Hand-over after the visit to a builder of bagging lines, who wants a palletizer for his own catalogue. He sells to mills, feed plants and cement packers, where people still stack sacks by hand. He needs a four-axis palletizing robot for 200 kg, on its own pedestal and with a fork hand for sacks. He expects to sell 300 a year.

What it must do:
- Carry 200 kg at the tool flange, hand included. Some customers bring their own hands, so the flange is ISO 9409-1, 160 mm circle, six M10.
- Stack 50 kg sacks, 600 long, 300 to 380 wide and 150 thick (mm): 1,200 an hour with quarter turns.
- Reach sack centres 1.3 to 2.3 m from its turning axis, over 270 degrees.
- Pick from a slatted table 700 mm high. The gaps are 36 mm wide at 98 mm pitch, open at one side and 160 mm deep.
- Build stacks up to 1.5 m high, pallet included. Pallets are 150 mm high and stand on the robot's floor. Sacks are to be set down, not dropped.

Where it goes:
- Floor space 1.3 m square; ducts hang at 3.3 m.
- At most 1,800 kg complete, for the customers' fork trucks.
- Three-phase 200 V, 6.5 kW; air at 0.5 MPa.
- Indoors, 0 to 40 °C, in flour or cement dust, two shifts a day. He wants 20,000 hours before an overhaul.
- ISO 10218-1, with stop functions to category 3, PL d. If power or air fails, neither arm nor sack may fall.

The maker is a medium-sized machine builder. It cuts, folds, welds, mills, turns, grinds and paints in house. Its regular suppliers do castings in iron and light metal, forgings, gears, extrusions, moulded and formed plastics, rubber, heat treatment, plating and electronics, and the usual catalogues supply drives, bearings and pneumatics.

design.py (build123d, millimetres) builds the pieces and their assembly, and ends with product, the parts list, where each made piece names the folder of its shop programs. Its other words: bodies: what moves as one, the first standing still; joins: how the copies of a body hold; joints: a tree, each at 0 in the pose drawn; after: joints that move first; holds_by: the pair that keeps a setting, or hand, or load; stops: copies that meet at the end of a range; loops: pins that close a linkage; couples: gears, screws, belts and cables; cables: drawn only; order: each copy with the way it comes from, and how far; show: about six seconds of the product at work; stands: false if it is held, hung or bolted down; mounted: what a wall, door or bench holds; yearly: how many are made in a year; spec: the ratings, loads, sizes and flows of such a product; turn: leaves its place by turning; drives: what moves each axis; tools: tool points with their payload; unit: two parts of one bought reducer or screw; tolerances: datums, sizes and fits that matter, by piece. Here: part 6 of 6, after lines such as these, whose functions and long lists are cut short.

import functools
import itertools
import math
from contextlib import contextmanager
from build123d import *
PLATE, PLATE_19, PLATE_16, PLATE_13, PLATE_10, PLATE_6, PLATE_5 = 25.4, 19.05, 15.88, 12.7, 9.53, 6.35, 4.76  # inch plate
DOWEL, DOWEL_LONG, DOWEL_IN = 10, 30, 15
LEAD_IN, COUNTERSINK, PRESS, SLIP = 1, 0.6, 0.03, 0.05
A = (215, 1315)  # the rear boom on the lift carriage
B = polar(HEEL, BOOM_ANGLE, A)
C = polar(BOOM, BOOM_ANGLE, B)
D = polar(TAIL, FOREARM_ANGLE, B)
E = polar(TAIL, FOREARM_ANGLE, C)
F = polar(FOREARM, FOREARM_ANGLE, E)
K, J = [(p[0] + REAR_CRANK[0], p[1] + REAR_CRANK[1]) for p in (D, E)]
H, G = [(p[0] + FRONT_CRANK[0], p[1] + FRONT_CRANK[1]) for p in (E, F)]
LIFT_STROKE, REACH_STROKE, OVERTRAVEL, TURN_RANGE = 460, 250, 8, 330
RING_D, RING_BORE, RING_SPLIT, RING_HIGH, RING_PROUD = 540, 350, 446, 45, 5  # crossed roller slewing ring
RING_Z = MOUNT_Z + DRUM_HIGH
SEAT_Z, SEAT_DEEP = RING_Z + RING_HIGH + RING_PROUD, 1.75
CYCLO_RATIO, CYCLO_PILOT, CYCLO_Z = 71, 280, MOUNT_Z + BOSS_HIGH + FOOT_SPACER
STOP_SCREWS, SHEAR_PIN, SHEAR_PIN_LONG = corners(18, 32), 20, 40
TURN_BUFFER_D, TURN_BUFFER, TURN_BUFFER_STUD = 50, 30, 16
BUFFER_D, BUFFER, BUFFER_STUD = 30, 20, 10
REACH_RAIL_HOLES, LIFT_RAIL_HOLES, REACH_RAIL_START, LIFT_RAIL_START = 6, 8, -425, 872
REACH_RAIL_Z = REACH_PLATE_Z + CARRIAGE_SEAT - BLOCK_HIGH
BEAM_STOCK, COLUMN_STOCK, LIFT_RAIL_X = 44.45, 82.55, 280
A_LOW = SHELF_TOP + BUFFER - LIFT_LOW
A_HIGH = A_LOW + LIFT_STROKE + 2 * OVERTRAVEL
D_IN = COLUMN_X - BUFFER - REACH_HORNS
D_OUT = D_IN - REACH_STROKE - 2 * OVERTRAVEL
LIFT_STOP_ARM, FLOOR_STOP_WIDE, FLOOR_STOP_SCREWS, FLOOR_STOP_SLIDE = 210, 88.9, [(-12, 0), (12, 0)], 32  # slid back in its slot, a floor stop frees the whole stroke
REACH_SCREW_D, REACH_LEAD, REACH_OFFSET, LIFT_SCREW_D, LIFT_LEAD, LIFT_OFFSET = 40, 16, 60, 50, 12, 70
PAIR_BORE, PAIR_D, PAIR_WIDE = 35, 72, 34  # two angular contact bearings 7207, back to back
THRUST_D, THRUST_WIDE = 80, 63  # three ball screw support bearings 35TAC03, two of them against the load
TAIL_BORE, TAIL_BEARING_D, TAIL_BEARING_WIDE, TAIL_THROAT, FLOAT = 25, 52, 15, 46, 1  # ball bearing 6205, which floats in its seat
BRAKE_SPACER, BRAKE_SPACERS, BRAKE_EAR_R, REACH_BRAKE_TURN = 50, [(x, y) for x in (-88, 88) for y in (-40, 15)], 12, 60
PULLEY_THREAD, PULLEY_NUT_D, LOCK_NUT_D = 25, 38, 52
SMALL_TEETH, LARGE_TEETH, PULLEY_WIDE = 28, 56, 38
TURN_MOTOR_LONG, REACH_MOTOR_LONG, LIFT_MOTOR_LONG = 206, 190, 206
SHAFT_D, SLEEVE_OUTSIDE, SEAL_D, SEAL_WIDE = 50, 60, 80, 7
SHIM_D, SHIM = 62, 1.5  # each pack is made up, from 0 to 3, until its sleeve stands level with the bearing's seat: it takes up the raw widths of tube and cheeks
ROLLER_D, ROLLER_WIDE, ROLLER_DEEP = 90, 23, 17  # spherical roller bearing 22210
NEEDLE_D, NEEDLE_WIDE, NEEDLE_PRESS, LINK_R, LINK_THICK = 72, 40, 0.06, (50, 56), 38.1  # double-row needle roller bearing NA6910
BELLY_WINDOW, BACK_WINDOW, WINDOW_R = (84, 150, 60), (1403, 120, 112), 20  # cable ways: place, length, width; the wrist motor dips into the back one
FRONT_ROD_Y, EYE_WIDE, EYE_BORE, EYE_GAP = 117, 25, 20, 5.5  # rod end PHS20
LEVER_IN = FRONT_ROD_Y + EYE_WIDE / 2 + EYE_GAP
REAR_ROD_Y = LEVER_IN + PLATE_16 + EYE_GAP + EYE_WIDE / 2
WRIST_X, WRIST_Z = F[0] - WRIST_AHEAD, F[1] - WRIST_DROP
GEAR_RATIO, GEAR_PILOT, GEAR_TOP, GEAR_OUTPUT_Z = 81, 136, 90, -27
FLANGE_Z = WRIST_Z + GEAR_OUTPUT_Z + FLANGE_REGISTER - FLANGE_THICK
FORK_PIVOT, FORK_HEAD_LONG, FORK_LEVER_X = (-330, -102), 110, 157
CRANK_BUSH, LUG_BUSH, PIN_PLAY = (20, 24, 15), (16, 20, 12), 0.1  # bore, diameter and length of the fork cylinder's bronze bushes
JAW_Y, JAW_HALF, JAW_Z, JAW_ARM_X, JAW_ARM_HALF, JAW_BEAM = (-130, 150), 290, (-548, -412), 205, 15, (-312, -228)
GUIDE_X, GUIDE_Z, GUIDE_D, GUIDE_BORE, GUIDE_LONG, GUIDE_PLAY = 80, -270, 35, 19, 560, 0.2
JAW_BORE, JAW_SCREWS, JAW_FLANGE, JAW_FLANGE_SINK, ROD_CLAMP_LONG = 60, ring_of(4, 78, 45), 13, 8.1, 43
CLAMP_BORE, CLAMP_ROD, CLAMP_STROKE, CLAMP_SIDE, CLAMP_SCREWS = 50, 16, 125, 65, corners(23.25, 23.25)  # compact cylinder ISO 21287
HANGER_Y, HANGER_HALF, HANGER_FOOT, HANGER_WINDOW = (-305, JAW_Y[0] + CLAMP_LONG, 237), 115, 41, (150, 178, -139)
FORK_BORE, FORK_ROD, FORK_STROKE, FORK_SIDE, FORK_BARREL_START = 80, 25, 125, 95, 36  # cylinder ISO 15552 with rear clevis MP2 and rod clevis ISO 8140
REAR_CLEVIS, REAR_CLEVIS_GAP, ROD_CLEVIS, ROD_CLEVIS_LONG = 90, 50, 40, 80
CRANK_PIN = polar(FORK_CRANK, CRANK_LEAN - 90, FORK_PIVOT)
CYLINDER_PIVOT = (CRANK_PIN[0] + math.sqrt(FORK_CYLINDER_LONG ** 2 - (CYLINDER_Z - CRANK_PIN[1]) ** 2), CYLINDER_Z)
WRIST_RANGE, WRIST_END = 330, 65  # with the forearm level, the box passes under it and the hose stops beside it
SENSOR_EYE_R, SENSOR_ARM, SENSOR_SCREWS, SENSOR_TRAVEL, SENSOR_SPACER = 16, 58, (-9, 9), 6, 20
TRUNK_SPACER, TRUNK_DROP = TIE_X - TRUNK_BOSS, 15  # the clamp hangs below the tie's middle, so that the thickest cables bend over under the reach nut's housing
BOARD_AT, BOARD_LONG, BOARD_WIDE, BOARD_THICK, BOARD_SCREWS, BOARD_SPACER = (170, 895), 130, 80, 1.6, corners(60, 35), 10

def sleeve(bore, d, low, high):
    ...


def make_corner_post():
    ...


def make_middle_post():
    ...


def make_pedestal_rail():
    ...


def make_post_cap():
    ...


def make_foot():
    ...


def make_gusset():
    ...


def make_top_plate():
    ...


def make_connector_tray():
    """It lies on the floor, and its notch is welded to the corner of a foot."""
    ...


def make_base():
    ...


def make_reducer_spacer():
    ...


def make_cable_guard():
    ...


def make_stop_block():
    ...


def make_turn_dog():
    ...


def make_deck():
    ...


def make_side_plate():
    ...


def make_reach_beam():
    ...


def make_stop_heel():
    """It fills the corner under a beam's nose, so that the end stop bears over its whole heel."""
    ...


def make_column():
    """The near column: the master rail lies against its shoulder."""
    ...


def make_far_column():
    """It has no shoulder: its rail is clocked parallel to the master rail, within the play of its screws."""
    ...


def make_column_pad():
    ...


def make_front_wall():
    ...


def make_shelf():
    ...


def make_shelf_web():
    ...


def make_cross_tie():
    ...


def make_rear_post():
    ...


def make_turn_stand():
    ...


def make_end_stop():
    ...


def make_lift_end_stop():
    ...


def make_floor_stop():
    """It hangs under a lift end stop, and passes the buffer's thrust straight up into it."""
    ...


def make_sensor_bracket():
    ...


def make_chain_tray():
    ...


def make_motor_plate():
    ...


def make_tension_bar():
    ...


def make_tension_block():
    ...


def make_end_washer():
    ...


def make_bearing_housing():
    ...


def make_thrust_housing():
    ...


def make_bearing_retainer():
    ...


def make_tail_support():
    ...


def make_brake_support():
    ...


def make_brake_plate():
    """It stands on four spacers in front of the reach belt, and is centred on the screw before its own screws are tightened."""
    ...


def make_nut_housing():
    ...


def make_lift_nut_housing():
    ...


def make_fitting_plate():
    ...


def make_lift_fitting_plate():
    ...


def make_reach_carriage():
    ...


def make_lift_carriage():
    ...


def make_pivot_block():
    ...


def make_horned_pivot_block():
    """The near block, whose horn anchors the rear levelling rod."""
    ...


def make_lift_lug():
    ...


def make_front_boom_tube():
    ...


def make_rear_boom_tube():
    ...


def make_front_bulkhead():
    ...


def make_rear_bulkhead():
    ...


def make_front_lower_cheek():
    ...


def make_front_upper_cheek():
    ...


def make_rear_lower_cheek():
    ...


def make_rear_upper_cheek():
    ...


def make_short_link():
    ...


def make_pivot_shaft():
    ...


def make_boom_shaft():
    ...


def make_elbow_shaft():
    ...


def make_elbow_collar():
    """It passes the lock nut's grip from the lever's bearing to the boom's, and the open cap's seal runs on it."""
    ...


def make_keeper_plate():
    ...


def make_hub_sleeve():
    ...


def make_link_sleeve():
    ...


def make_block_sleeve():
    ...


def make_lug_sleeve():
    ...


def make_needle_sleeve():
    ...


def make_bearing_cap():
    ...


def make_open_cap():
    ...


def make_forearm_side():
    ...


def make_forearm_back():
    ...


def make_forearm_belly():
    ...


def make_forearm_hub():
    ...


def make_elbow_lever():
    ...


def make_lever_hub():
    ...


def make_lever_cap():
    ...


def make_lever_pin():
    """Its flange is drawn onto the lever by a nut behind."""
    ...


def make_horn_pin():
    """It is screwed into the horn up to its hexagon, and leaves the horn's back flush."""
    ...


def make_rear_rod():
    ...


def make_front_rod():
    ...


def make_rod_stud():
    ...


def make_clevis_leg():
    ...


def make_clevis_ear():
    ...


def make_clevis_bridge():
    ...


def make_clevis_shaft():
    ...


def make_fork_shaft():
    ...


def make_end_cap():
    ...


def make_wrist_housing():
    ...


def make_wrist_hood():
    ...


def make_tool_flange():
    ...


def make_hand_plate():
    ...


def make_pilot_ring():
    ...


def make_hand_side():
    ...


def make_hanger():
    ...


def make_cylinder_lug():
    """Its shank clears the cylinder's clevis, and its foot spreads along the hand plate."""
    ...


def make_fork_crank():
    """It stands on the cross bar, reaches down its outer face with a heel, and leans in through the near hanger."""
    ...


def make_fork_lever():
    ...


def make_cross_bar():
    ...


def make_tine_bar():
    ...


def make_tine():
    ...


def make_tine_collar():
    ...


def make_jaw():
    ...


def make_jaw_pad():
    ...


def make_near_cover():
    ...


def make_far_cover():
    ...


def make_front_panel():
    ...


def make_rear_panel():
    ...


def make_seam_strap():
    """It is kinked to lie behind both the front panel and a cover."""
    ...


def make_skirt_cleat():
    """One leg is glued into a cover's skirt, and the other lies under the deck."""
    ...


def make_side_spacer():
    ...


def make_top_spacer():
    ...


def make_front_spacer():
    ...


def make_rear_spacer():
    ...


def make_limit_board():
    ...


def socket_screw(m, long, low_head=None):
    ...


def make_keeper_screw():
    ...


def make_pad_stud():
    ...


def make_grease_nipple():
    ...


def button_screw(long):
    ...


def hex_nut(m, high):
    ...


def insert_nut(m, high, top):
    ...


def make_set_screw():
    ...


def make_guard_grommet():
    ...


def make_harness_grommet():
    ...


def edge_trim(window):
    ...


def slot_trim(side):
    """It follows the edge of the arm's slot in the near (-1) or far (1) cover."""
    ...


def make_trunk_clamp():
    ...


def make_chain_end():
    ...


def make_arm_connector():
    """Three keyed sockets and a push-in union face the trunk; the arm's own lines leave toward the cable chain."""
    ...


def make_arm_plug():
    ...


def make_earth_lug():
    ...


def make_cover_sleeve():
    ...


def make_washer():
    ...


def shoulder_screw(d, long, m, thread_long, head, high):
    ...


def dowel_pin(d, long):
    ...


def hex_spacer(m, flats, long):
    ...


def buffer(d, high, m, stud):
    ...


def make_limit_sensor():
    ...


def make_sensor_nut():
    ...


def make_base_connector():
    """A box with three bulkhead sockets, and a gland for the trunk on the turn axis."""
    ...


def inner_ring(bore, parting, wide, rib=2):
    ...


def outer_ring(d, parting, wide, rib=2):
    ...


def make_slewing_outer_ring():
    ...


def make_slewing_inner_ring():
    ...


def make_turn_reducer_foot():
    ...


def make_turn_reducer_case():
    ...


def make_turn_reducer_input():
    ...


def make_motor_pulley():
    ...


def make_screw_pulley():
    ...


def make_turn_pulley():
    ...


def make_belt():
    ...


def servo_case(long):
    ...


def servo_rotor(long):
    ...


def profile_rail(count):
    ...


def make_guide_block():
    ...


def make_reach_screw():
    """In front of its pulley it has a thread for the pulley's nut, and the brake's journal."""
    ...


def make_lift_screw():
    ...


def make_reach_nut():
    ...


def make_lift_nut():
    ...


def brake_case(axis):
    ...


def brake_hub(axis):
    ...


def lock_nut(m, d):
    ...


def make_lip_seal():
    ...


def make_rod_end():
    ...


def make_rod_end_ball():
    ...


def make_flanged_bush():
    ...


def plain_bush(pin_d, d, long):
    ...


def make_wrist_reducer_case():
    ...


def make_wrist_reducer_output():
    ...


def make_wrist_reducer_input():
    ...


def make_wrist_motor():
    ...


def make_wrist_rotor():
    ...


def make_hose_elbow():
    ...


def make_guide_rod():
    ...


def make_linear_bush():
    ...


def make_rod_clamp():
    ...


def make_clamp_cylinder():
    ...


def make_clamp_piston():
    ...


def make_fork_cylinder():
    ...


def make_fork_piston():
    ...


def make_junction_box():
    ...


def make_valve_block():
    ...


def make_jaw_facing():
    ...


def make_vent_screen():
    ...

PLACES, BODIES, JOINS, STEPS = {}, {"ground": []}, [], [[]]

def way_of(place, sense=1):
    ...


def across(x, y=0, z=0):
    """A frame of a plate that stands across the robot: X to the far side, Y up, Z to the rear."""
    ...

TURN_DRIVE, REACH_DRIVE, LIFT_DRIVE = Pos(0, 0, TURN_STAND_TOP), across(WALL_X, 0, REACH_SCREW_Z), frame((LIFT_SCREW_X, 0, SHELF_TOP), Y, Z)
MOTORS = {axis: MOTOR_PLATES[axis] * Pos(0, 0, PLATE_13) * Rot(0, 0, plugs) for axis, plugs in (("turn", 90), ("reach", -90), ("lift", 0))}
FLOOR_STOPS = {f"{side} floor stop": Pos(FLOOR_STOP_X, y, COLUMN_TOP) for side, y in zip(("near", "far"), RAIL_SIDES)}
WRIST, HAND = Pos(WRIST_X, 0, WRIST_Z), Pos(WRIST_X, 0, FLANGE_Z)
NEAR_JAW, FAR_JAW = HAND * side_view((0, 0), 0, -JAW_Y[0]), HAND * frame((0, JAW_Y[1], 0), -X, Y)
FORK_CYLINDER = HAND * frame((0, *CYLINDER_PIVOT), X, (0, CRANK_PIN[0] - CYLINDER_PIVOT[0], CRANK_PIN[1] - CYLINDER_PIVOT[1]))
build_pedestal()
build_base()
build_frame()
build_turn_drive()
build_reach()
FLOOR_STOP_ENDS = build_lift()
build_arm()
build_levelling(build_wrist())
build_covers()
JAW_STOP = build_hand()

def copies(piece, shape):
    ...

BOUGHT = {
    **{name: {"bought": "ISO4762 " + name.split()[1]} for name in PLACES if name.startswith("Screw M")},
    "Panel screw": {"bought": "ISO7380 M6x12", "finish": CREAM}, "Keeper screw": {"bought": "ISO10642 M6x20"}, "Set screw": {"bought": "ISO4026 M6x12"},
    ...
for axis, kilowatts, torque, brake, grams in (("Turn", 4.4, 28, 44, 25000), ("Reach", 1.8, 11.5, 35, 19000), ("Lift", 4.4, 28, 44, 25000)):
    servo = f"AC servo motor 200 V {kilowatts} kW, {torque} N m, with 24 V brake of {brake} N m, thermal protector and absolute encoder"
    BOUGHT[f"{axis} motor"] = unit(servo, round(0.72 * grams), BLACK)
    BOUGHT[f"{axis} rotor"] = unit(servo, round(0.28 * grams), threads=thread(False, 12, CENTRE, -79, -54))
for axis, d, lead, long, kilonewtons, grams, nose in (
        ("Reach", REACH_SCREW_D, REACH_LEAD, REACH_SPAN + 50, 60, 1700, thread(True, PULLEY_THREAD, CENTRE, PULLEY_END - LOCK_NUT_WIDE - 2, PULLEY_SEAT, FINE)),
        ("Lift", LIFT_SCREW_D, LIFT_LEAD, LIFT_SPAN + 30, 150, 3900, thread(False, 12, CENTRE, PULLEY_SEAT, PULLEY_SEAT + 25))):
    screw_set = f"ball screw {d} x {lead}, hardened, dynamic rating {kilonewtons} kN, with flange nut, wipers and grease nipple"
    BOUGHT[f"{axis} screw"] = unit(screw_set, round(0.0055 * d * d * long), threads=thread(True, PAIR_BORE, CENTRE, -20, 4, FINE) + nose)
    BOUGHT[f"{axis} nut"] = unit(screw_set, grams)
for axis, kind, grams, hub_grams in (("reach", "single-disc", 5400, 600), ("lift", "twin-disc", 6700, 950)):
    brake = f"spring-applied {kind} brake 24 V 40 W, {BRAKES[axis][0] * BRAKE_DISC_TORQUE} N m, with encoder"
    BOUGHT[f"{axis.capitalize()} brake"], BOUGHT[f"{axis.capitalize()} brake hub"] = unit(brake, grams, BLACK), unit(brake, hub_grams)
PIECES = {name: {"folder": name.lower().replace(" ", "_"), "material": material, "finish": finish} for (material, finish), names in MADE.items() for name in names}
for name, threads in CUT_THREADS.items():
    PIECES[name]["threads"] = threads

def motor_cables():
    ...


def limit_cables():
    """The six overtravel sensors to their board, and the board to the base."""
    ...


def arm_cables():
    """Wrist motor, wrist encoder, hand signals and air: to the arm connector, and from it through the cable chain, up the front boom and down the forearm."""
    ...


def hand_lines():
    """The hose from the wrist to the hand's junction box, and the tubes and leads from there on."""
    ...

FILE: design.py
# Rails, all from the controller's cabinet through the base connector:
#   200 V three-phase, 17 A (6.5 kVA), through the cabinet's 30 A breaker and two contactors in series to four servo drives, which trip on overcurrent. One orange
#     cable for each motor, with its earth core and brake pair, on contacts of 100 A: lift and turn 4.4 kW (33 A, 84 A peak, 6 mm2), reach 1.8 kW (17 A, 42 A peak,
#     2.5 mm2), wrist 0.75 kW (4.4 A, 13 A peak, 1 mm2).
#   Earth: green and yellow wires of 6 mm2 run from the connector box to screws of their own, one in the pedestal and one, across the slewing ring, in the deck.
#   24 V, 8 A: the motors' spring-applied brakes (lift 0.8, turn 0.8, reach 0.8, wrist 0.3 A), each on its drive's brake output; the lift and reach screws' own brakes
#     (1.7 A each, on the safety controller's brake outputs, one grey cable each); the limit board (0.2 A behind its 1.5 A fuse, grey cable); the hand's two valves, pressure
#     switch and reed switches (0.2 A, grey cable up the arm, then the black hose and the junction box).
#   5 V, 0.2 A from each drive to its motor's absolute encoder, one green cable each, and from the safety controller to the encoders in both screws' brakes.
#   Air, 0.5 MPa, 700 Nl/min at 0.1 MPa of drop: the pale tube of 12 x 8 up the arm, through the black hose to the valve block, and two tubes of 8 to each cylinder.
#     Shutting fork and clamp together takes 4.7 Nl, or 470 Nl/min in 0.6 s; a whole cycle takes 10 Nl. The arm lifts only when the pressure switch has risen and the
#     clamp's reed switch shows that its piston stands on the sack. The bistable valves and the cylinders' check valves keep the hand shut when current or air fails.
#   The wrist's two cables, the hand's cable and the air tube are parted at the arm connector.
# Stop circuit, category 3 PL d: two safety sensors for each of turn, reach and lift pass two pulsed channels on from one to the next across the limit board. These,
#   the stop button and the gate of the cell's fence have two channels each into the cabinet's safety controller, which drops both contactors, reads their mirror
#   contacts back and sets all brakes. It also does so when the lift or reach screw disagrees with its motor (a broken or jumping belt), and when an axis runs faster than
#   its brake can stop it before the end of its range or the floor stops. The buffers take what is left: a fifth of the turn's and a quarter of the slides' speed.
#   Each channel starts on the board behind 1 kOhm, so the six sensor plugs have one pin-out, and a swapped lead only changes their order in the chain.
# Each cable is rated for twisting and for cable chains, and is tied on both sides of each grommet, with a slack loop at each pivot;
CABLES = [*motor_cables(), *limit_cables(), *arm_cables(), *hand_lines()]


if __name__ == "__main__":
    assembly = Compound(children=[
        *copies("Foot", make_foot()),  # Foot
        *copies("Connector tray", make_connector_tray()),  # Connector tray
        *copies("Corner post", make_corner_post()),  # Corner post
        *copies("Gusset", make_gusset()),  # Gusset
        *copies("Pedestal rail", make_pedestal_rail()),  # Pedestal rail
        *copies("Middle post", make_middle_post()),  # Middle post
        *copies("Post cap", make_post_cap()),  # Post cap
        *copies("Top plate", make_top_plate()),  # Top plate
        *copies("Base connector", make_base_connector()),  # Base connector
        *copies("Base", make_base()),  # Base
        *copies("Cable guard", make_cable_guard()),  # Cable guard
        *copies("Guard grommet", make_guard_grommet()),  # Guard grommet
        *copies("Stop block", make_stop_block()),  # Stop block
        *copies("Shear pin", dowel_pin(SHEAR_PIN, SHEAR_PIN_LONG)),  # Shear pin
        *copies("Turn buffer", buffer(TURN_BUFFER_D, TURN_BUFFER, 10, TURN_BUFFER_STUD)),  # Turn buffer
        *copies("Slewing outer ring", make_slewing_outer_ring()),  # Slewing outer ring
        *copies("Slewing inner ring", make_slewing_inner_ring()),  # Slewing inner ring
        *copies("Reducer spacer", make_reducer_spacer()),  # Reducer spacer
        *copies("Turn reducer foot", make_turn_reducer_foot()),  # Turn reducer foot
        *copies("Turn reducer case", make_turn_reducer_case()),  # Turn reducer case
        *copies("Turn reducer input", make_turn_reducer_input()),  # Turn reducer input
        *copies("Deck", make_deck()),  # Deck
        *copies("Turn stand", make_turn_stand()),  # Turn stand
        *copies("Front wall", make_front_wall()),  # Front wall
        *copies("Reach beam", make_reach_beam()),  # Reach beam
        *copies("Stop heel", make_stop_heel()),  # Stop heel
        *copies("Side plate", make_side_plate()),  # Side plate
        *copies("Cross tie", make_cross_tie()),  # Cross tie
        *copies("Shelf web", make_shelf_web()),  # Shelf web
        *copies("Shelf", make_shelf()),  # Shelf
        *copies("Column", make_column()),  # Column
        *copies("Column pad", make_column_pad()),  # Column pad
        *copies("Far column", make_far_column()),  # Far column
        *copies("Dowel", dowel_pin(DOWEL, DOWEL_LONG)),  # Dowel
        *copies("Rear post", make_rear_post()),  # Rear post
        *copies("Turn dog", make_turn_dog()),  # Turn dog
        *copies("Limit sensor", make_limit_sensor()),  # Limit sensor
        *copies("Sensor nut", make_sensor_nut()),  # Sensor nut
        *copies("Earth lug", make_earth_lug()),  # Earth lug
        *copies("Sensor spacer", hex_spacer(6, 10, SENSOR_SPACER)),  # Sensor spacer
        *copies("Sensor bracket", make_sensor_bracket()),  # Sensor bracket
        *copies("Small washer", sleeve(6.4, 12, 0, 1.6)),  # Small washer
        *copies("Board spacer", hex_spacer(3, 5.5, BOARD_SPACER)),  # Board spacer
        *copies("Limit board", make_limit_board()),  # Limit board
        *copies("Turn pulley", make_turn_pulley()),  # Turn pulley
        *copies("Motor plate", make_motor_plate()),  # Motor plate
        *copies("Turn motor", servo_case(TURN_MOTOR_LONG)),  # Turn motor
        *copies("Turn rotor", servo_rotor(TURN_MOTOR_LONG)),  # Turn rotor
        *copies("Motor pulley", make_motor_pulley()),  # Motor pulley
        *copies("End washer", make_end_washer()),  # End washer
        *copies("Pulley screw", socket_screw(12, 30, (7, 8))),  # Pulley screw
        *copies("Washer", make_washer()),  # Washer
        *copies("Tension bar", make_tension_bar()),  # Tension bar
        *copies("Belt", make_belt()),  # Belt
        *copies("Trunk spacer", hex_spacer(8, 13, TRUNK_SPACER)),  # Trunk spacer
        *copies("Trunk clamp", make_trunk_clamp()),  # Trunk clamp
        *copies("Reach motor", servo_case(REACH_MOTOR_LONG)),  # Reach motor
        *copies("Reach rotor", servo_rotor(REACH_MOTOR_LONG)),  # Reach rotor
        *copies("Tension block", make_tension_block()),  # Tension block
        *copies("Reach rail", profile_rail(REACH_RAIL_HOLES)),  # Reach rail
        *copies("Guide block", make_guide_block()),  # Guide block
        *copies("Reach screw", make_reach_screw()),  # Reach screw
        *copies("Reach nut", make_reach_nut()),  # Reach nut
        *copies("Nut housing", make_nut_housing()),  # Nut housing
        *copies("Bearing retainer", make_bearing_retainer()),  # Bearing retainer
        *copies("Pair inner ring", inner_ring(PAIR_BORE, 54, PAIR_WIDE)),  # Pair inner ring
        *copies("Pair outer ring", outer_ring(PAIR_D, 54, PAIR_WIDE)),  # Pair outer ring
        *copies("Lock nut", lock_nut(PAIR_BORE, LOCK_NUT_D)),  # Lock nut
        *copies("Bearing housing", make_bearing_housing()),  # Bearing housing
        *copies("Screw pulley", make_screw_pulley()),  # Screw pulley
        *copies("Pulley nut", lock_nut(PULLEY_THREAD, PULLEY_NUT_D)),  # Pulley nut
        *copies("Tail support", make_tail_support()),  # Tail support
        *copies("Tail inner ring", inner_ring(TAIL_BORE, 33.6, TAIL_BEARING_WIDE, 1)),  # Tail inner ring
        *copies("Tail outer ring", outer_ring(TAIL_BEARING_D, 33.6, TAIL_BEARING_WIDE, 1)),  # Tail outer ring
        *copies("Brake spacer", hex_spacer(10, 17, BRAKE_SPACER)),  # Brake spacer
        *copies("Brake plate", make_brake_plate()),  # Brake plate
        *copies("Reach brake", brake_case("reach")),  # Reach brake
        *copies("Reach brake hub", brake_hub("reach")),  # Reach brake hub
        *copies("Chain tray", make_chain_tray()),  # Chain tray
        *copies("Chain end", make_chain_end()),  # Chain end
        *copies("Arm connector", make_arm_connector()),  # Arm connector
        *copies("Arm plug", make_arm_plug()),  # Arm plug
        *copies("Fitting plate", make_fitting_plate()),  # Fitting plate
        *copies("Reach carriage", make_reach_carriage()),  # Reach carriage
        *copies("Harness grommet", make_harness_grommet()),  # Harness grommet
        *copies("Horned pivot block", make_horned_pivot_block()),  # Horned pivot block
        *copies("Pivot block", make_pivot_block()),  # Pivot block
        *copies("Horn pin", make_horn_pin()),  # Horn pin
        *copies("End stop", make_end_stop()),  # End stop
        *copies("Buffer", buffer(BUFFER_D, BUFFER, 8, BUFFER_STUD)),  # Buffer
        *copies("Lift rail", profile_rail(LIFT_RAIL_HOLES)),  # Lift rail
        *copies("Lift carriage", make_lift_carriage()),  # Lift carriage
        *copies("Lift screw", make_lift_screw()),  # Lift screw
        *copies("Lift nut", make_lift_nut()),  # Lift nut
        *copies("Lift nut housing", make_lift_nut_housing()),  # Lift nut housing
        *copies("Thrust inner ring", inner_ring(PAIR_BORE, 56, THRUST_WIDE)),  # Thrust inner ring
        *copies("Thrust outer ring", outer_ring(THRUST_D, 56, THRUST_WIDE)),  # Thrust outer ring
        *copies("Thrust housing", make_thrust_housing()),  # Thrust housing
        *copies("Lift fitting plate", make_lift_fitting_plate()),  # Lift fitting plate
        *copies("Brake support", make_brake_support()),  # Brake support
        *copies("Lift brake", brake_case("lift")),  # Lift brake
        *copies("Lift brake hub", brake_hub("lift")),  # Lift brake hub
        *copies("Lift motor", servo_case(LIFT_MOTOR_LONG)),  # Lift motor
        *copies("Lift rotor", servo_rotor(LIFT_MOTOR_LONG)),  # Lift rotor
        *copies("Lift end stop", make_lift_end_stop()),  # Lift end stop
        *copies("Floor stop", make_floor_stop()),  # Floor stop
        *copies("Rear boom tube", make_rear_boom_tube()),  # Rear boom tube
        *copies("Rear bulkhead", make_rear_bulkhead()),  # Rear bulkhead
        *copies("Rear lower cheek", make_rear_lower_cheek()),  # Rear lower cheek
        *copies("Rear upper cheek", make_rear_upper_cheek()),  # Rear upper cheek
        *copies("Short link", make_short_link()),  # Short link
        *copies("Needle inner ring", inner_ring(SHAFT_D, 62, NEEDLE_WIDE, 1)),  # Needle inner ring
        *copies("Needle outer ring", outer_ring(NEEDLE_D, 62, NEEDLE_WIDE, 1)),  # Needle outer ring
        *copies("Pivot shaft", make_pivot_shaft()),  # Pivot shaft
        *copies("Link sleeve", make_link_sleeve()),  # Link sleeve
        *copies("Lip seal", make_lip_seal()),  # Lip seal
        *copies("Shim pack", sleeve(SHAFT_D + SLIP, SHIM_D, 0, SHIM)),  # Shim pack
        *copies("Roller inner ring", inner_ring(SHAFT_D, 64, ROLLER_WIDE)),  # Roller inner ring
        *copies("Roller outer ring", outer_ring(ROLLER_D, 64, ROLLER_WIDE)),  # Roller outer ring
        *copies("Keeper plate", make_keeper_plate()),  # Keeper plate
        *copies("Keeper screw", make_keeper_screw()),  # Keeper screw
        *copies("Bearing cap", make_bearing_cap()),  # Bearing cap
        *copies("Grease nipple", make_grease_nipple()),  # Grease nipple
        *copies("Lift lug", make_lift_lug()),  # Lift lug
        *copies("Lug sleeve", make_lug_sleeve()),  # Lug sleeve
        *copies("Hub sleeve", make_hub_sleeve()),  # Hub sleeve
        *copies("Front boom tube", make_front_boom_tube()),  # Front boom tube
        *copies("Front bulkhead", make_front_bulkhead()),  # Front bulkhead
        *copies("Front lower cheek", make_front_lower_cheek()),  # Front lower cheek
        *copies("Front upper cheek", make_front_upper_cheek()),  # Front upper cheek
        *copies("Needle sleeve", make_needle_sleeve()),  # Needle sleeve
        *copies("Boom shaft", make_boom_shaft()),  # Boom shaft
        *copies("Block sleeve", make_block_sleeve()),  # Block sleeve
        *copies("Forearm side", make_forearm_side()),  # Forearm side
        *copies("Forearm hub", make_forearm_hub()),  # Forearm hub
        *copies("Forearm back", make_forearm_back()),  # Forearm back
        *copies("Forearm belly", make_forearm_belly()),  # Forearm belly
        *copies("Back trim", edge_trim(BACK_WINDOW)),  # Back trim
        *copies("Belly trim", edge_trim(BELLY_WINDOW)),  # Belly trim
        *copies("Elbow shaft", make_elbow_shaft()),  # Elbow shaft
        *copies("Elbow collar", make_elbow_collar()),  # Elbow collar
        *copies("Open cap", make_open_cap()),  # Open cap
        *copies("Wrist housing", make_wrist_housing()),  # Wrist housing
        *copies("Wrist reducer case", make_wrist_reducer_case()),  # Wrist reducer case
        *copies("Wrist reducer output", make_wrist_reducer_output()),  # Wrist reducer output
        *copies("Wrist reducer input", make_wrist_reducer_input()),  # Wrist reducer input
        *copies("Wrist motor", make_wrist_motor()),  # Wrist motor
        *copies("Wrist rotor", make_wrist_rotor()),  # Wrist rotor
        *copies("Tool flange", make_tool_flange()),  # Tool flange
        *copies("Hose elbow", make_hose_elbow()),  # Hose elbow
        *copies("Wrist hood", make_wrist_hood()),  # Wrist hood
        *copies("Front rod", make_front_rod()),  # Front rod
        *copies("Rod stud", make_rod_stud()),  # Rod stud
        *copies("Rod lock nut", hex_nut(20, 10)),  # Rod lock nut
        *copies("Rod end", make_rod_end()),  # Rod end
        *copies("Rod end ball", make_rod_end_ball()),  # Rod end ball
        *copies("Clevis leg", make_clevis_leg()),  # Clevis leg
        *copies("Clevis bridge", make_clevis_bridge()),  # Clevis bridge
        *copies("Clevis ear", make_clevis_ear()),  # Clevis ear
        *copies("Flanged bush", make_flanged_bush()),  # Flanged bush
        *copies("Clevis shaft", make_clevis_shaft()),  # Clevis shaft
        *copies("End cap", make_end_cap()),  # End cap
        *copies("Elbow lever", make_elbow_lever()),  # Elbow lever
        *copies("Lever hub", make_lever_hub()),  # Lever hub
        *copies("Lever pin", make_lever_pin()),  # Lever pin
        *copies("Pin washer", sleeve(17, 30, 0, 3)),  # Pin washer
        *copies("Pin nut", insert_nut(16, 14.8, 19.6)),  # Pin nut
        *copies("Lever cap", make_lever_cap()),  # Lever cap
        *copies("Rear rod", make_rear_rod()),  # Rear rod
        *copies("Front spacer", make_front_spacer()),  # Front spacer
        *copies("Rear spacer", make_rear_spacer()),  # Rear spacer
        *copies("Front panel", make_front_panel()),  # Front panel
        *copies("Rear panel", make_rear_panel()),  # Rear panel
        *copies("Panel screw", button_screw(12)),  # Panel screw
        *copies("Side spacer", make_side_spacer()),  # Side spacer
        *copies("Top spacer", make_top_spacer()),  # Top spacer
        *copies("Seam strap", make_seam_strap()),  # Seam strap
        *copies("Near cover", make_near_cover()),  # Near cover
        *copies("Vent screen", make_vent_screen()),  # Vent screen
        *copies("Near trim", slot_trim(-1)),  # Near trim
        *copies("Skirt cleat", make_skirt_cleat()),  # Skirt cleat
        *copies("Cover sleeve", make_cover_sleeve()),  # Cover sleeve
        *copies("Far cover", make_far_cover()),  # Far cover
        *copies("Far trim", slot_trim(1)),  # Far trim
        *copies("Hand plate", make_hand_plate()),  # Hand plate
        *copies("Cylinder lug", make_cylinder_lug()),  # Cylinder lug
        *copies("Lug bush", plain_bush(*LUG_BUSH)),  # Lug bush
        *copies("Hand side", make_hand_side()),  # Hand side
        *copies("Hanger", make_hanger()),  # Hanger
        *copies("Pilot ring", make_pilot_ring()),  # Pilot ring
        *copies("Junction box", make_junction_box()),  # Junction box
        *copies("Valve block", make_valve_block()),  # Valve block
        *copies("Fork cylinder", make_fork_cylinder()),  # Fork cylinder
        *copies("Fork piston", make_fork_piston()),  # Fork piston
        *copies("Cylinder bolt", shoulder_screw(LUG_BUSH[0], REAR_CLEVIS, 12, 18, 24, 11)),  # Cylinder bolt
        *copies("Cylinder nut", insert_nut(12, 10.8, 14.4)),  # Cylinder nut
        *copies("Jaw", make_jaw()),  # Jaw
        *copies("Jaw pad", make_jaw_pad()),  # Jaw pad
        *copies("Pad stud", make_pad_stud()),  # Pad stud
        *copies("Jaw facing", make_jaw_facing()),  # Jaw facing
        *copies("Nut M6", hex_nut(6, 5.2)),  # Nut M6
        *copies("Linear bush", make_linear_bush()),  # Linear bush
        *copies("Clamp cylinder", make_clamp_cylinder()),  # Clamp cylinder
        *copies("Clamp piston", make_clamp_piston()),  # Clamp piston
        *copies("Rod clamp", make_rod_clamp()),  # Rod clamp
        *copies("Guide rod", make_guide_rod()),  # Guide rod
        *copies("Set screw", make_set_screw()),  # Set screw
        *copies("Tine bar", make_tine_bar()),  # Tine bar
        *copies("Fork lever", make_fork_lever()),  # Fork lever
        *copies("Cross bar", make_cross_bar()),  # Cross bar
        *copies("Fork crank", make_fork_crank()),  # Fork crank
        *copies("Crank bush", plain_bush(*CRANK_BUSH)),  # Crank bush
        *copies("Tine", make_tine()),  # Tine
        *copies("Tine collar", make_tine_collar()),  # Tine collar
        *copies("Nut M16", hex_nut(16, 14.8)),  # Nut M16
        *copies("Fork shaft", make_fork_shaft()),  # Fork shaft
        *copies("Shoulder screw", shoulder_screw(CRANK_BUSH[0], ROD_CLEVIS, 16, 22, 30, 14)),  # Shoulder screw
        *copies("Screw M3x6", socket_screw(3, 6)),  # Screw M3x6
        *copies("Screw M5x10", socket_screw(5, 10)),  # Screw M5x10
        *copies("Screw M5x12", socket_screw(5, 12)),  # Screw M5x12
        *copies("Screw M5x16", socket_screw(5, 16)),  # Screw M5x16
        *copies("Screw M5x35", socket_screw(5, 35)),  # Screw M5x35
        *copies("Screw M6x12", socket_screw(6, 12)),  # Screw M6x12
        *copies("Screw M6x16", socket_screw(6, 16)),  # Screw M6x16
        *copies("Screw M6x20", socket_screw(6, 20)),  # Screw M6x20
        *copies("Screw M6x25", socket_screw(6, 25)),  # Screw M6x25
        *copies("Screw M6x40", socket_screw(6, 40)),  # Screw M6x40
        *copies("Screw M6x45", socket_screw(6, 45)),  # Screw M6x45
        *copies("Screw M8x20", socket_screw(8, 20)),  # Screw M8x20
        *copies("Screw M8x25", socket_screw(8, 25)),  # Screw M8x25
        *copies("Screw M8x30", socket_screw(8, 30)),  # Screw M8x30
        *copies("Screw M8x35", socket_screw(8, 35)),  # Screw M8x35
        *copies("Screw M8x65", socket_screw(8, 65)),  # Screw M8x65
        *copies("Screw M8x70", socket_screw(8, 70)),  # Screw M8x70
        *copies("Screw M8x80", socket_screw(8, 80)),  # Screw M8x80
        *copies("Screw M8x100", socket_screw(8, 100)),  # Screw M8x100
        *copies("Screw M10x25", socket_screw(10, 25)),  # Screw M10x25
        *copies("Screw M10x30", socket_screw(10, 30)),  # Screw M10x30
        *copies("Screw M10x35", socket_screw(10, 35)),  # Screw M10x35
        *copies("Screw M10x45", socket_screw(10, 45)),  # Screw M10x45
        *copies("Screw M10x55", socket_screw(10, 55)),  # Screw M10x55
        *copies("Screw M12x30", socket_screw(12, 30)),  # Screw M12x30
        *copies("Screw M12x35", socket_screw(12, 35)),  # Screw M12x35
        *copies("Screw M12x40", socket_screw(12, 40)),  # Screw M12x40
        *copies("Screw M12x45", socket_screw(12, 45)),  # Screw M12x45
        *copies("Screw M12x50", socket_screw(12, 50)),  # Screw M12x50
        *copies("Screw M12x55", socket_screw(12, 55)),  # Screw M12x55
        *copies("Screw M12x65", socket_screw(12, 65)),  # Screw M12x65
        *copies("Screw M16x50", socket_screw(16, 50)),  # Screw M16x50
        *copies("Screw M16x65", socket_screw(16, 65)),  # Screw M16x65
        *copies("Screw M20x45", socket_screw(20, 45)),  # Screw M20x45
        *copies("Screw M20x50", socket_screw(20, 50)),  # Screw M20x50
    ])


def pin(at, near=0):
    return {"at": [at[0], -near, at[1]], "axis": [0, -1, 0]}


def hinge(name, on, moves, place, **more):
    return {"name": name, "type": "hinge", "on": on, "moves": moves, **place, **more}


def axis_of(place):
    return {"at": list(place.position), "axis": way_of(place)}


def drive(joint, rated, peak, speed, by=None, brake=True):
    return {"joint": joint, "by": by or [f"{joint.capitalize()} motor-1", f"{joint.capitalize()} rotor-1"], "rated": round(rated), "peak": round(peak), "speed": round(speed), "brake": brake}


BELT_RATIO = LARGE_TEETH / SMALL_TEETH
TURN_GAIN, WRIST_GAIN, SCREW_GAIN = 0.8 * CYCLO_RATIO * BELT_RATIO, 0.8 * GEAR_RATIO, 0.9 * BELT_RATIO * 2000 * math.pi  # with their efficiencies
SCREW_TURNS, AIR = 3000 / 60 / BELT_RATIO, 0.5 * math.pi / 4
REACH_RANGE, LIFT_RANGE = [D[0] - D_IN, D[0] - D_OUT], [A_LOW - A[1], A_HIGH - A[1]]  # from buffer to buffer: the stroke and its overtravel
JAW_RANGE = [HANGER_Y[1] + PLATE_13 + 8 - JAW_Y[1], HANGER_Y[2] - ROD_CLAMP_LONG - PLATE_19 - JAW_Y[1]]  # the jaws shut on 191 to 297 and open to 422
PINNED = [("Reach carriage", "Fitting plate", "Nut housing"), ("Lift carriage", "Lift fitting plate", "Lift nut housing"), ("Lift carriage", "Lift lug"),
          ("Reach carriage", "Pivot block"), ("Reach carriage", "Horned pivot block")]

product = {
    "name": "Four-axis palletizing robot, 200 kg, with pedestal and fork hand",
    "yearly": 300,
    "pieces": {**PIECES, **BOUGHT},
    "bodies": BODIES,
    "joins": JOINS,

    "joints": [
        hinge("turn", "ground", "turret", axis_of(Pos(0, 0, RING_Z + RING_HIGH / 2)), range=[-TURN_RANGE / 2, TURN_RANGE / 2]),
        {"name": "reach", "type": "slide", "on": "turret", "moves": "reach carriage", "at": [D[0], 0, REACH_RAIL_Z], "axis": [-1, 0, 0], "range": REACH_RANGE},
        {"name": "lift", "type": "slide", "on": "turret", "moves": "lift carriage", "at": [LIFT_RAIL_X, 0, A[1]], "axis": [0, 0, 1], "range": LIFT_RANGE,
         "after": {stop: FLOOR_STOP_SLIDE for stop in FLOOR_STOPS}},
        *[{"name": stop, "type": "slide", "on": "turret", "moves": stop, "at": list(place.position), "axis": [1, 0, 0], "range": [0, FLOOR_STOP_SLIDE],
           "holds_by": [f"Floor stop-{k}", f"Lift end stop-{k}"]} for k, (stop, place) in enumerate(FLOOR_STOPS.items(), 1)],
        hinge("front boom pivot", "reach carriage", "front boom", pin(D)),
        hinge("elbow", "front boom", "forearm", pin(E)),
        hinge("rear boom pivot", "lift carriage", "rear boom", pin(A)),
        hinge("link pivot", "rear boom", "short link", pin(B)),
        hinge("wrist pivot", "forearm", "wrist housing", pin(F)),
        hinge("lever pivot", "forearm", "elbow lever", pin(E, LEVER_IN)),
        hinge("rear rod pivot", "reach carriage", "rear rod", pin(K, REAR_ROD_Y)),
        hinge("clevis pivot", "wrist housing", "front rod", pin(G)),
        hinge("wrist", "wrist housing", "hand", axis_of(WRIST), range=[WRIST_END - WRIST_RANGE, WRIST_END]),
        hinge("turn input", "turret", "turn input", axis_of(Pos(0, 0, SEAT_Z))),
        hinge("reach screw", "turret", "reach screw", axis_of(REACH_DRIVE)),
        hinge("lift screw", "turret", "lift screw", axis_of(LIFT_DRIVE)),
        *[hinge(f"{axis} rotor", "turret", f"{axis} rotor", axis_of(place)) for axis, place in MOTORS.items()],
        hinge("wrist rotor", "wrist housing", "wrist rotor", axis_of(WRIST * Pos(0, 0, GEAR_TOP))),
        {"name": "clamp", "type": "slide", "on": "hand", "moves": "jaw", **axis_of(NEAR_JAW * Pos(0, GUIDE_Z)), "range": [0, CLAMP_STROKE]},
        {"name": "jaw setting", "type": "slide", "on": "hand", "moves": "set jaw", **axis_of(FAR_JAW * Pos(0, GUIDE_Z)), "range": JAW_RANGE, "holds_by": ["Rod clamp-1", "Guide rod-1"]},
        hinge("fork pivot", "hand", "fork", axis_of(HAND * across(0, *FORK_PIVOT))),
        hinge("cylinder pivot", "hand", "fork cylinder", axis_of(HAND * across(0, *CYLINDER_PIVOT))),
        {"name": "fork", "type": "slide", "on": "fork cylinder", "moves": "fork piston", **axis_of(FORK_CYLINDER), "range": [0, FORK_STROKE]},
    ],
    "loops": [
        {"between": ["rear boom", "forearm"], **pin(C)},
        {"between": ["short link", "front boom"], **pin(D)},
        {"between": ["rear rod", "elbow lever"], **pin(J, REAR_ROD_Y)},
        {"between": ["front rod", "elbow lever"], **pin(H, FRONT_ROD_Y)},
        {"between": ["fork piston", "fork"], **axis_of(HAND * across(0, *CRANK_PIN))},
    ],
    "couples": [
        {"follows": "turn input", "drive": "turn", "ratio": CYCLO_RATIO, "between": ["Turn reducer input-1", "Turn reducer foot-1"], "unit": True},
        {"follows": "turn rotor", "drive": "turn input", "between": ["Motor pulley-1", "Turn pulley-1"], "belt": "Belt-1"},
        {"follows": "reach screw", "drive": "reach", "ratio": 360 / REACH_LEAD, "between": ["Reach screw-1", "Reach nut-1"], "unit": True},
        {"follows": "reach rotor", "drive": "reach screw", "between": ["Motor pulley-2", "Screw pulley-1"], "belt": "Belt-2"},
        {"follows": "lift screw", "drive": "lift", "ratio": -360 / LIFT_LEAD, "between": ["Lift screw-1", "Lift nut-1"], "unit": True},
        {"follows": "lift rotor", "drive": "lift screw", "between": ["Motor pulley-3", "Screw pulley-2"], "belt": "Belt-3"},
        {"follows": "wrist rotor", "drive": "wrist", "ratio": GEAR_RATIO, "between": ["Wrist reducer input-1", "Wrist reducer output-1"], "unit": True},
    ],
    "stops": [
        {"joint": "reach", "at": REACH_RANGE[1], "between": ["Reach carriage-1", "Buffer-1"]},
        {"joint": "reach", "at": REACH_RANGE[0], "between": ["Reach carriage-1", "Buffer-3"]},
        {"joint": "lift", "at": LIFT_RANGE[0], "between": ["Lift carriage-1", "Buffer-5"]},
        {"joint": "lift", "at": LIFT_RANGE[1], "between": ["Buffer-7", "Lift end stop-1"]},
        *[{"joint": stop, "at": at, "between": [screw, f"Lift end stop-{k}"]} for k, (stop, ends) in enumerate(zip(FLOOR_STOPS, FLOOR_STOP_ENDS), 1) for at, screw in zip((0, FLOOR_STOP_SLIDE), ends)],
        {"joint": "jaw setting", "at": JAW_RANGE[0], "between": ["Jaw-2", JAW_STOP]},
        {"joint": "jaw setting", "at": JAW_RANGE[1], "between": ["Rod clamp-1", "Hanger-3"]},
        *[{"joint": "clamp", "at": at, "between": ["Clamp piston-1", "Clamp cylinder-1"]} for at in (0, CLAMP_STROKE)],
        *[{"joint": "fork", "at": at, "between": ["Fork piston-1", "Fork cylinder-1"]} for at in (0, FORK_STROKE)],
    ],
    # Each motor has a brake, and reach and lift a second one on their screws; the cylinders pull with their rated force and push with their peak
    "drives": [
        drive("turn", 28 * TURN_GAIN, 70 * TURN_GAIN, 3000 * 6 / (CYCLO_RATIO * BELT_RATIO)),
        drive("reach", 11.5 * SCREW_GAIN / REACH_LEAD, 28.7 * SCREW_GAIN / REACH_LEAD, SCREW_TURNS * REACH_LEAD),
        drive("lift", 28 * SCREW_GAIN / LIFT_LEAD, 70 * SCREW_GAIN / LIFT_LEAD, SCREW_TURNS * LIFT_LEAD),
        drive("wrist", 2.39 * WRIST_GAIN, 7.16 * WRIST_GAIN, 4000 * 6 / GEAR_RATIO),
        drive("clamp", AIR * (CLAMP_BORE ** 2 - CLAMP_ROD ** 2), AIR * CLAMP_BORE ** 2, 400, ["Clamp cylinder-1", "Clamp piston-1"], False),
        drive("fork", AIR * (FORK_BORE ** 2 - FORK_ROD ** 2), AIR * FORK_BORE ** 2, 300, ["Fork cylinder-1", "Fork piston-1"], False),
    ],
    "tools": [{"on": "Tool flange-1", "at": [WRIST_X, 0, FLANGE_Z], "payload_kg": 200}],
    "cables": CABLES,
    "order": STEPS[0],
    # The tines swing out while the jaws still hold the sack clear of the stack; only then is it lowered and let go
    "show": [
        {"move": {"reach": 70, "lift": 55, "fork": FORK_STROKE, "clamp": CLAMP_STROKE}, "seconds": 0.9},
        {"move": {"fork": 0, "clamp": 0}, "seconds": 0.6},
        {"move": {"reach": 20, "lift": -150}, "seconds": 1.2},
        {"move": {"turn": 85, "reach": 165, "wrist": -170, "lift": -95}, "seconds": 1.3},
        {"move": {"fork": FORK_STROKE}, "seconds": 0.5},
        {"move": {"lift": -70}, "seconds": 0.6},
        {"move": {"clamp": CLAMP_STROKE}, "seconds": 0.4},
        {"move": {"turn": 0, "reach": 0, "lift": 0, "wrist": 0, "fork": 0, "clamp": 0}, "seconds": 1.3},
    ],
    # Nut housings are lined up on their screws, lugs and pivot blocks on a shaft through both; once screwed tight, each is reamed with its carriage, and they stay together as a set
    "tolerances": {"together": [list(pair) for pieces in PINNED for pair in itertools.combinations(pieces, 2)]},
    "stands": False,
    "mounted": [f"Foot-{k}" for k in (1, 2, 3, 4)],  # on eight M20 anchors, which belong to the floor
    "spec": {"grams": 1620000, "volts": 200, "watts": 6500, "mates": [["Tool flange-1", "PCD 160"]]},
}
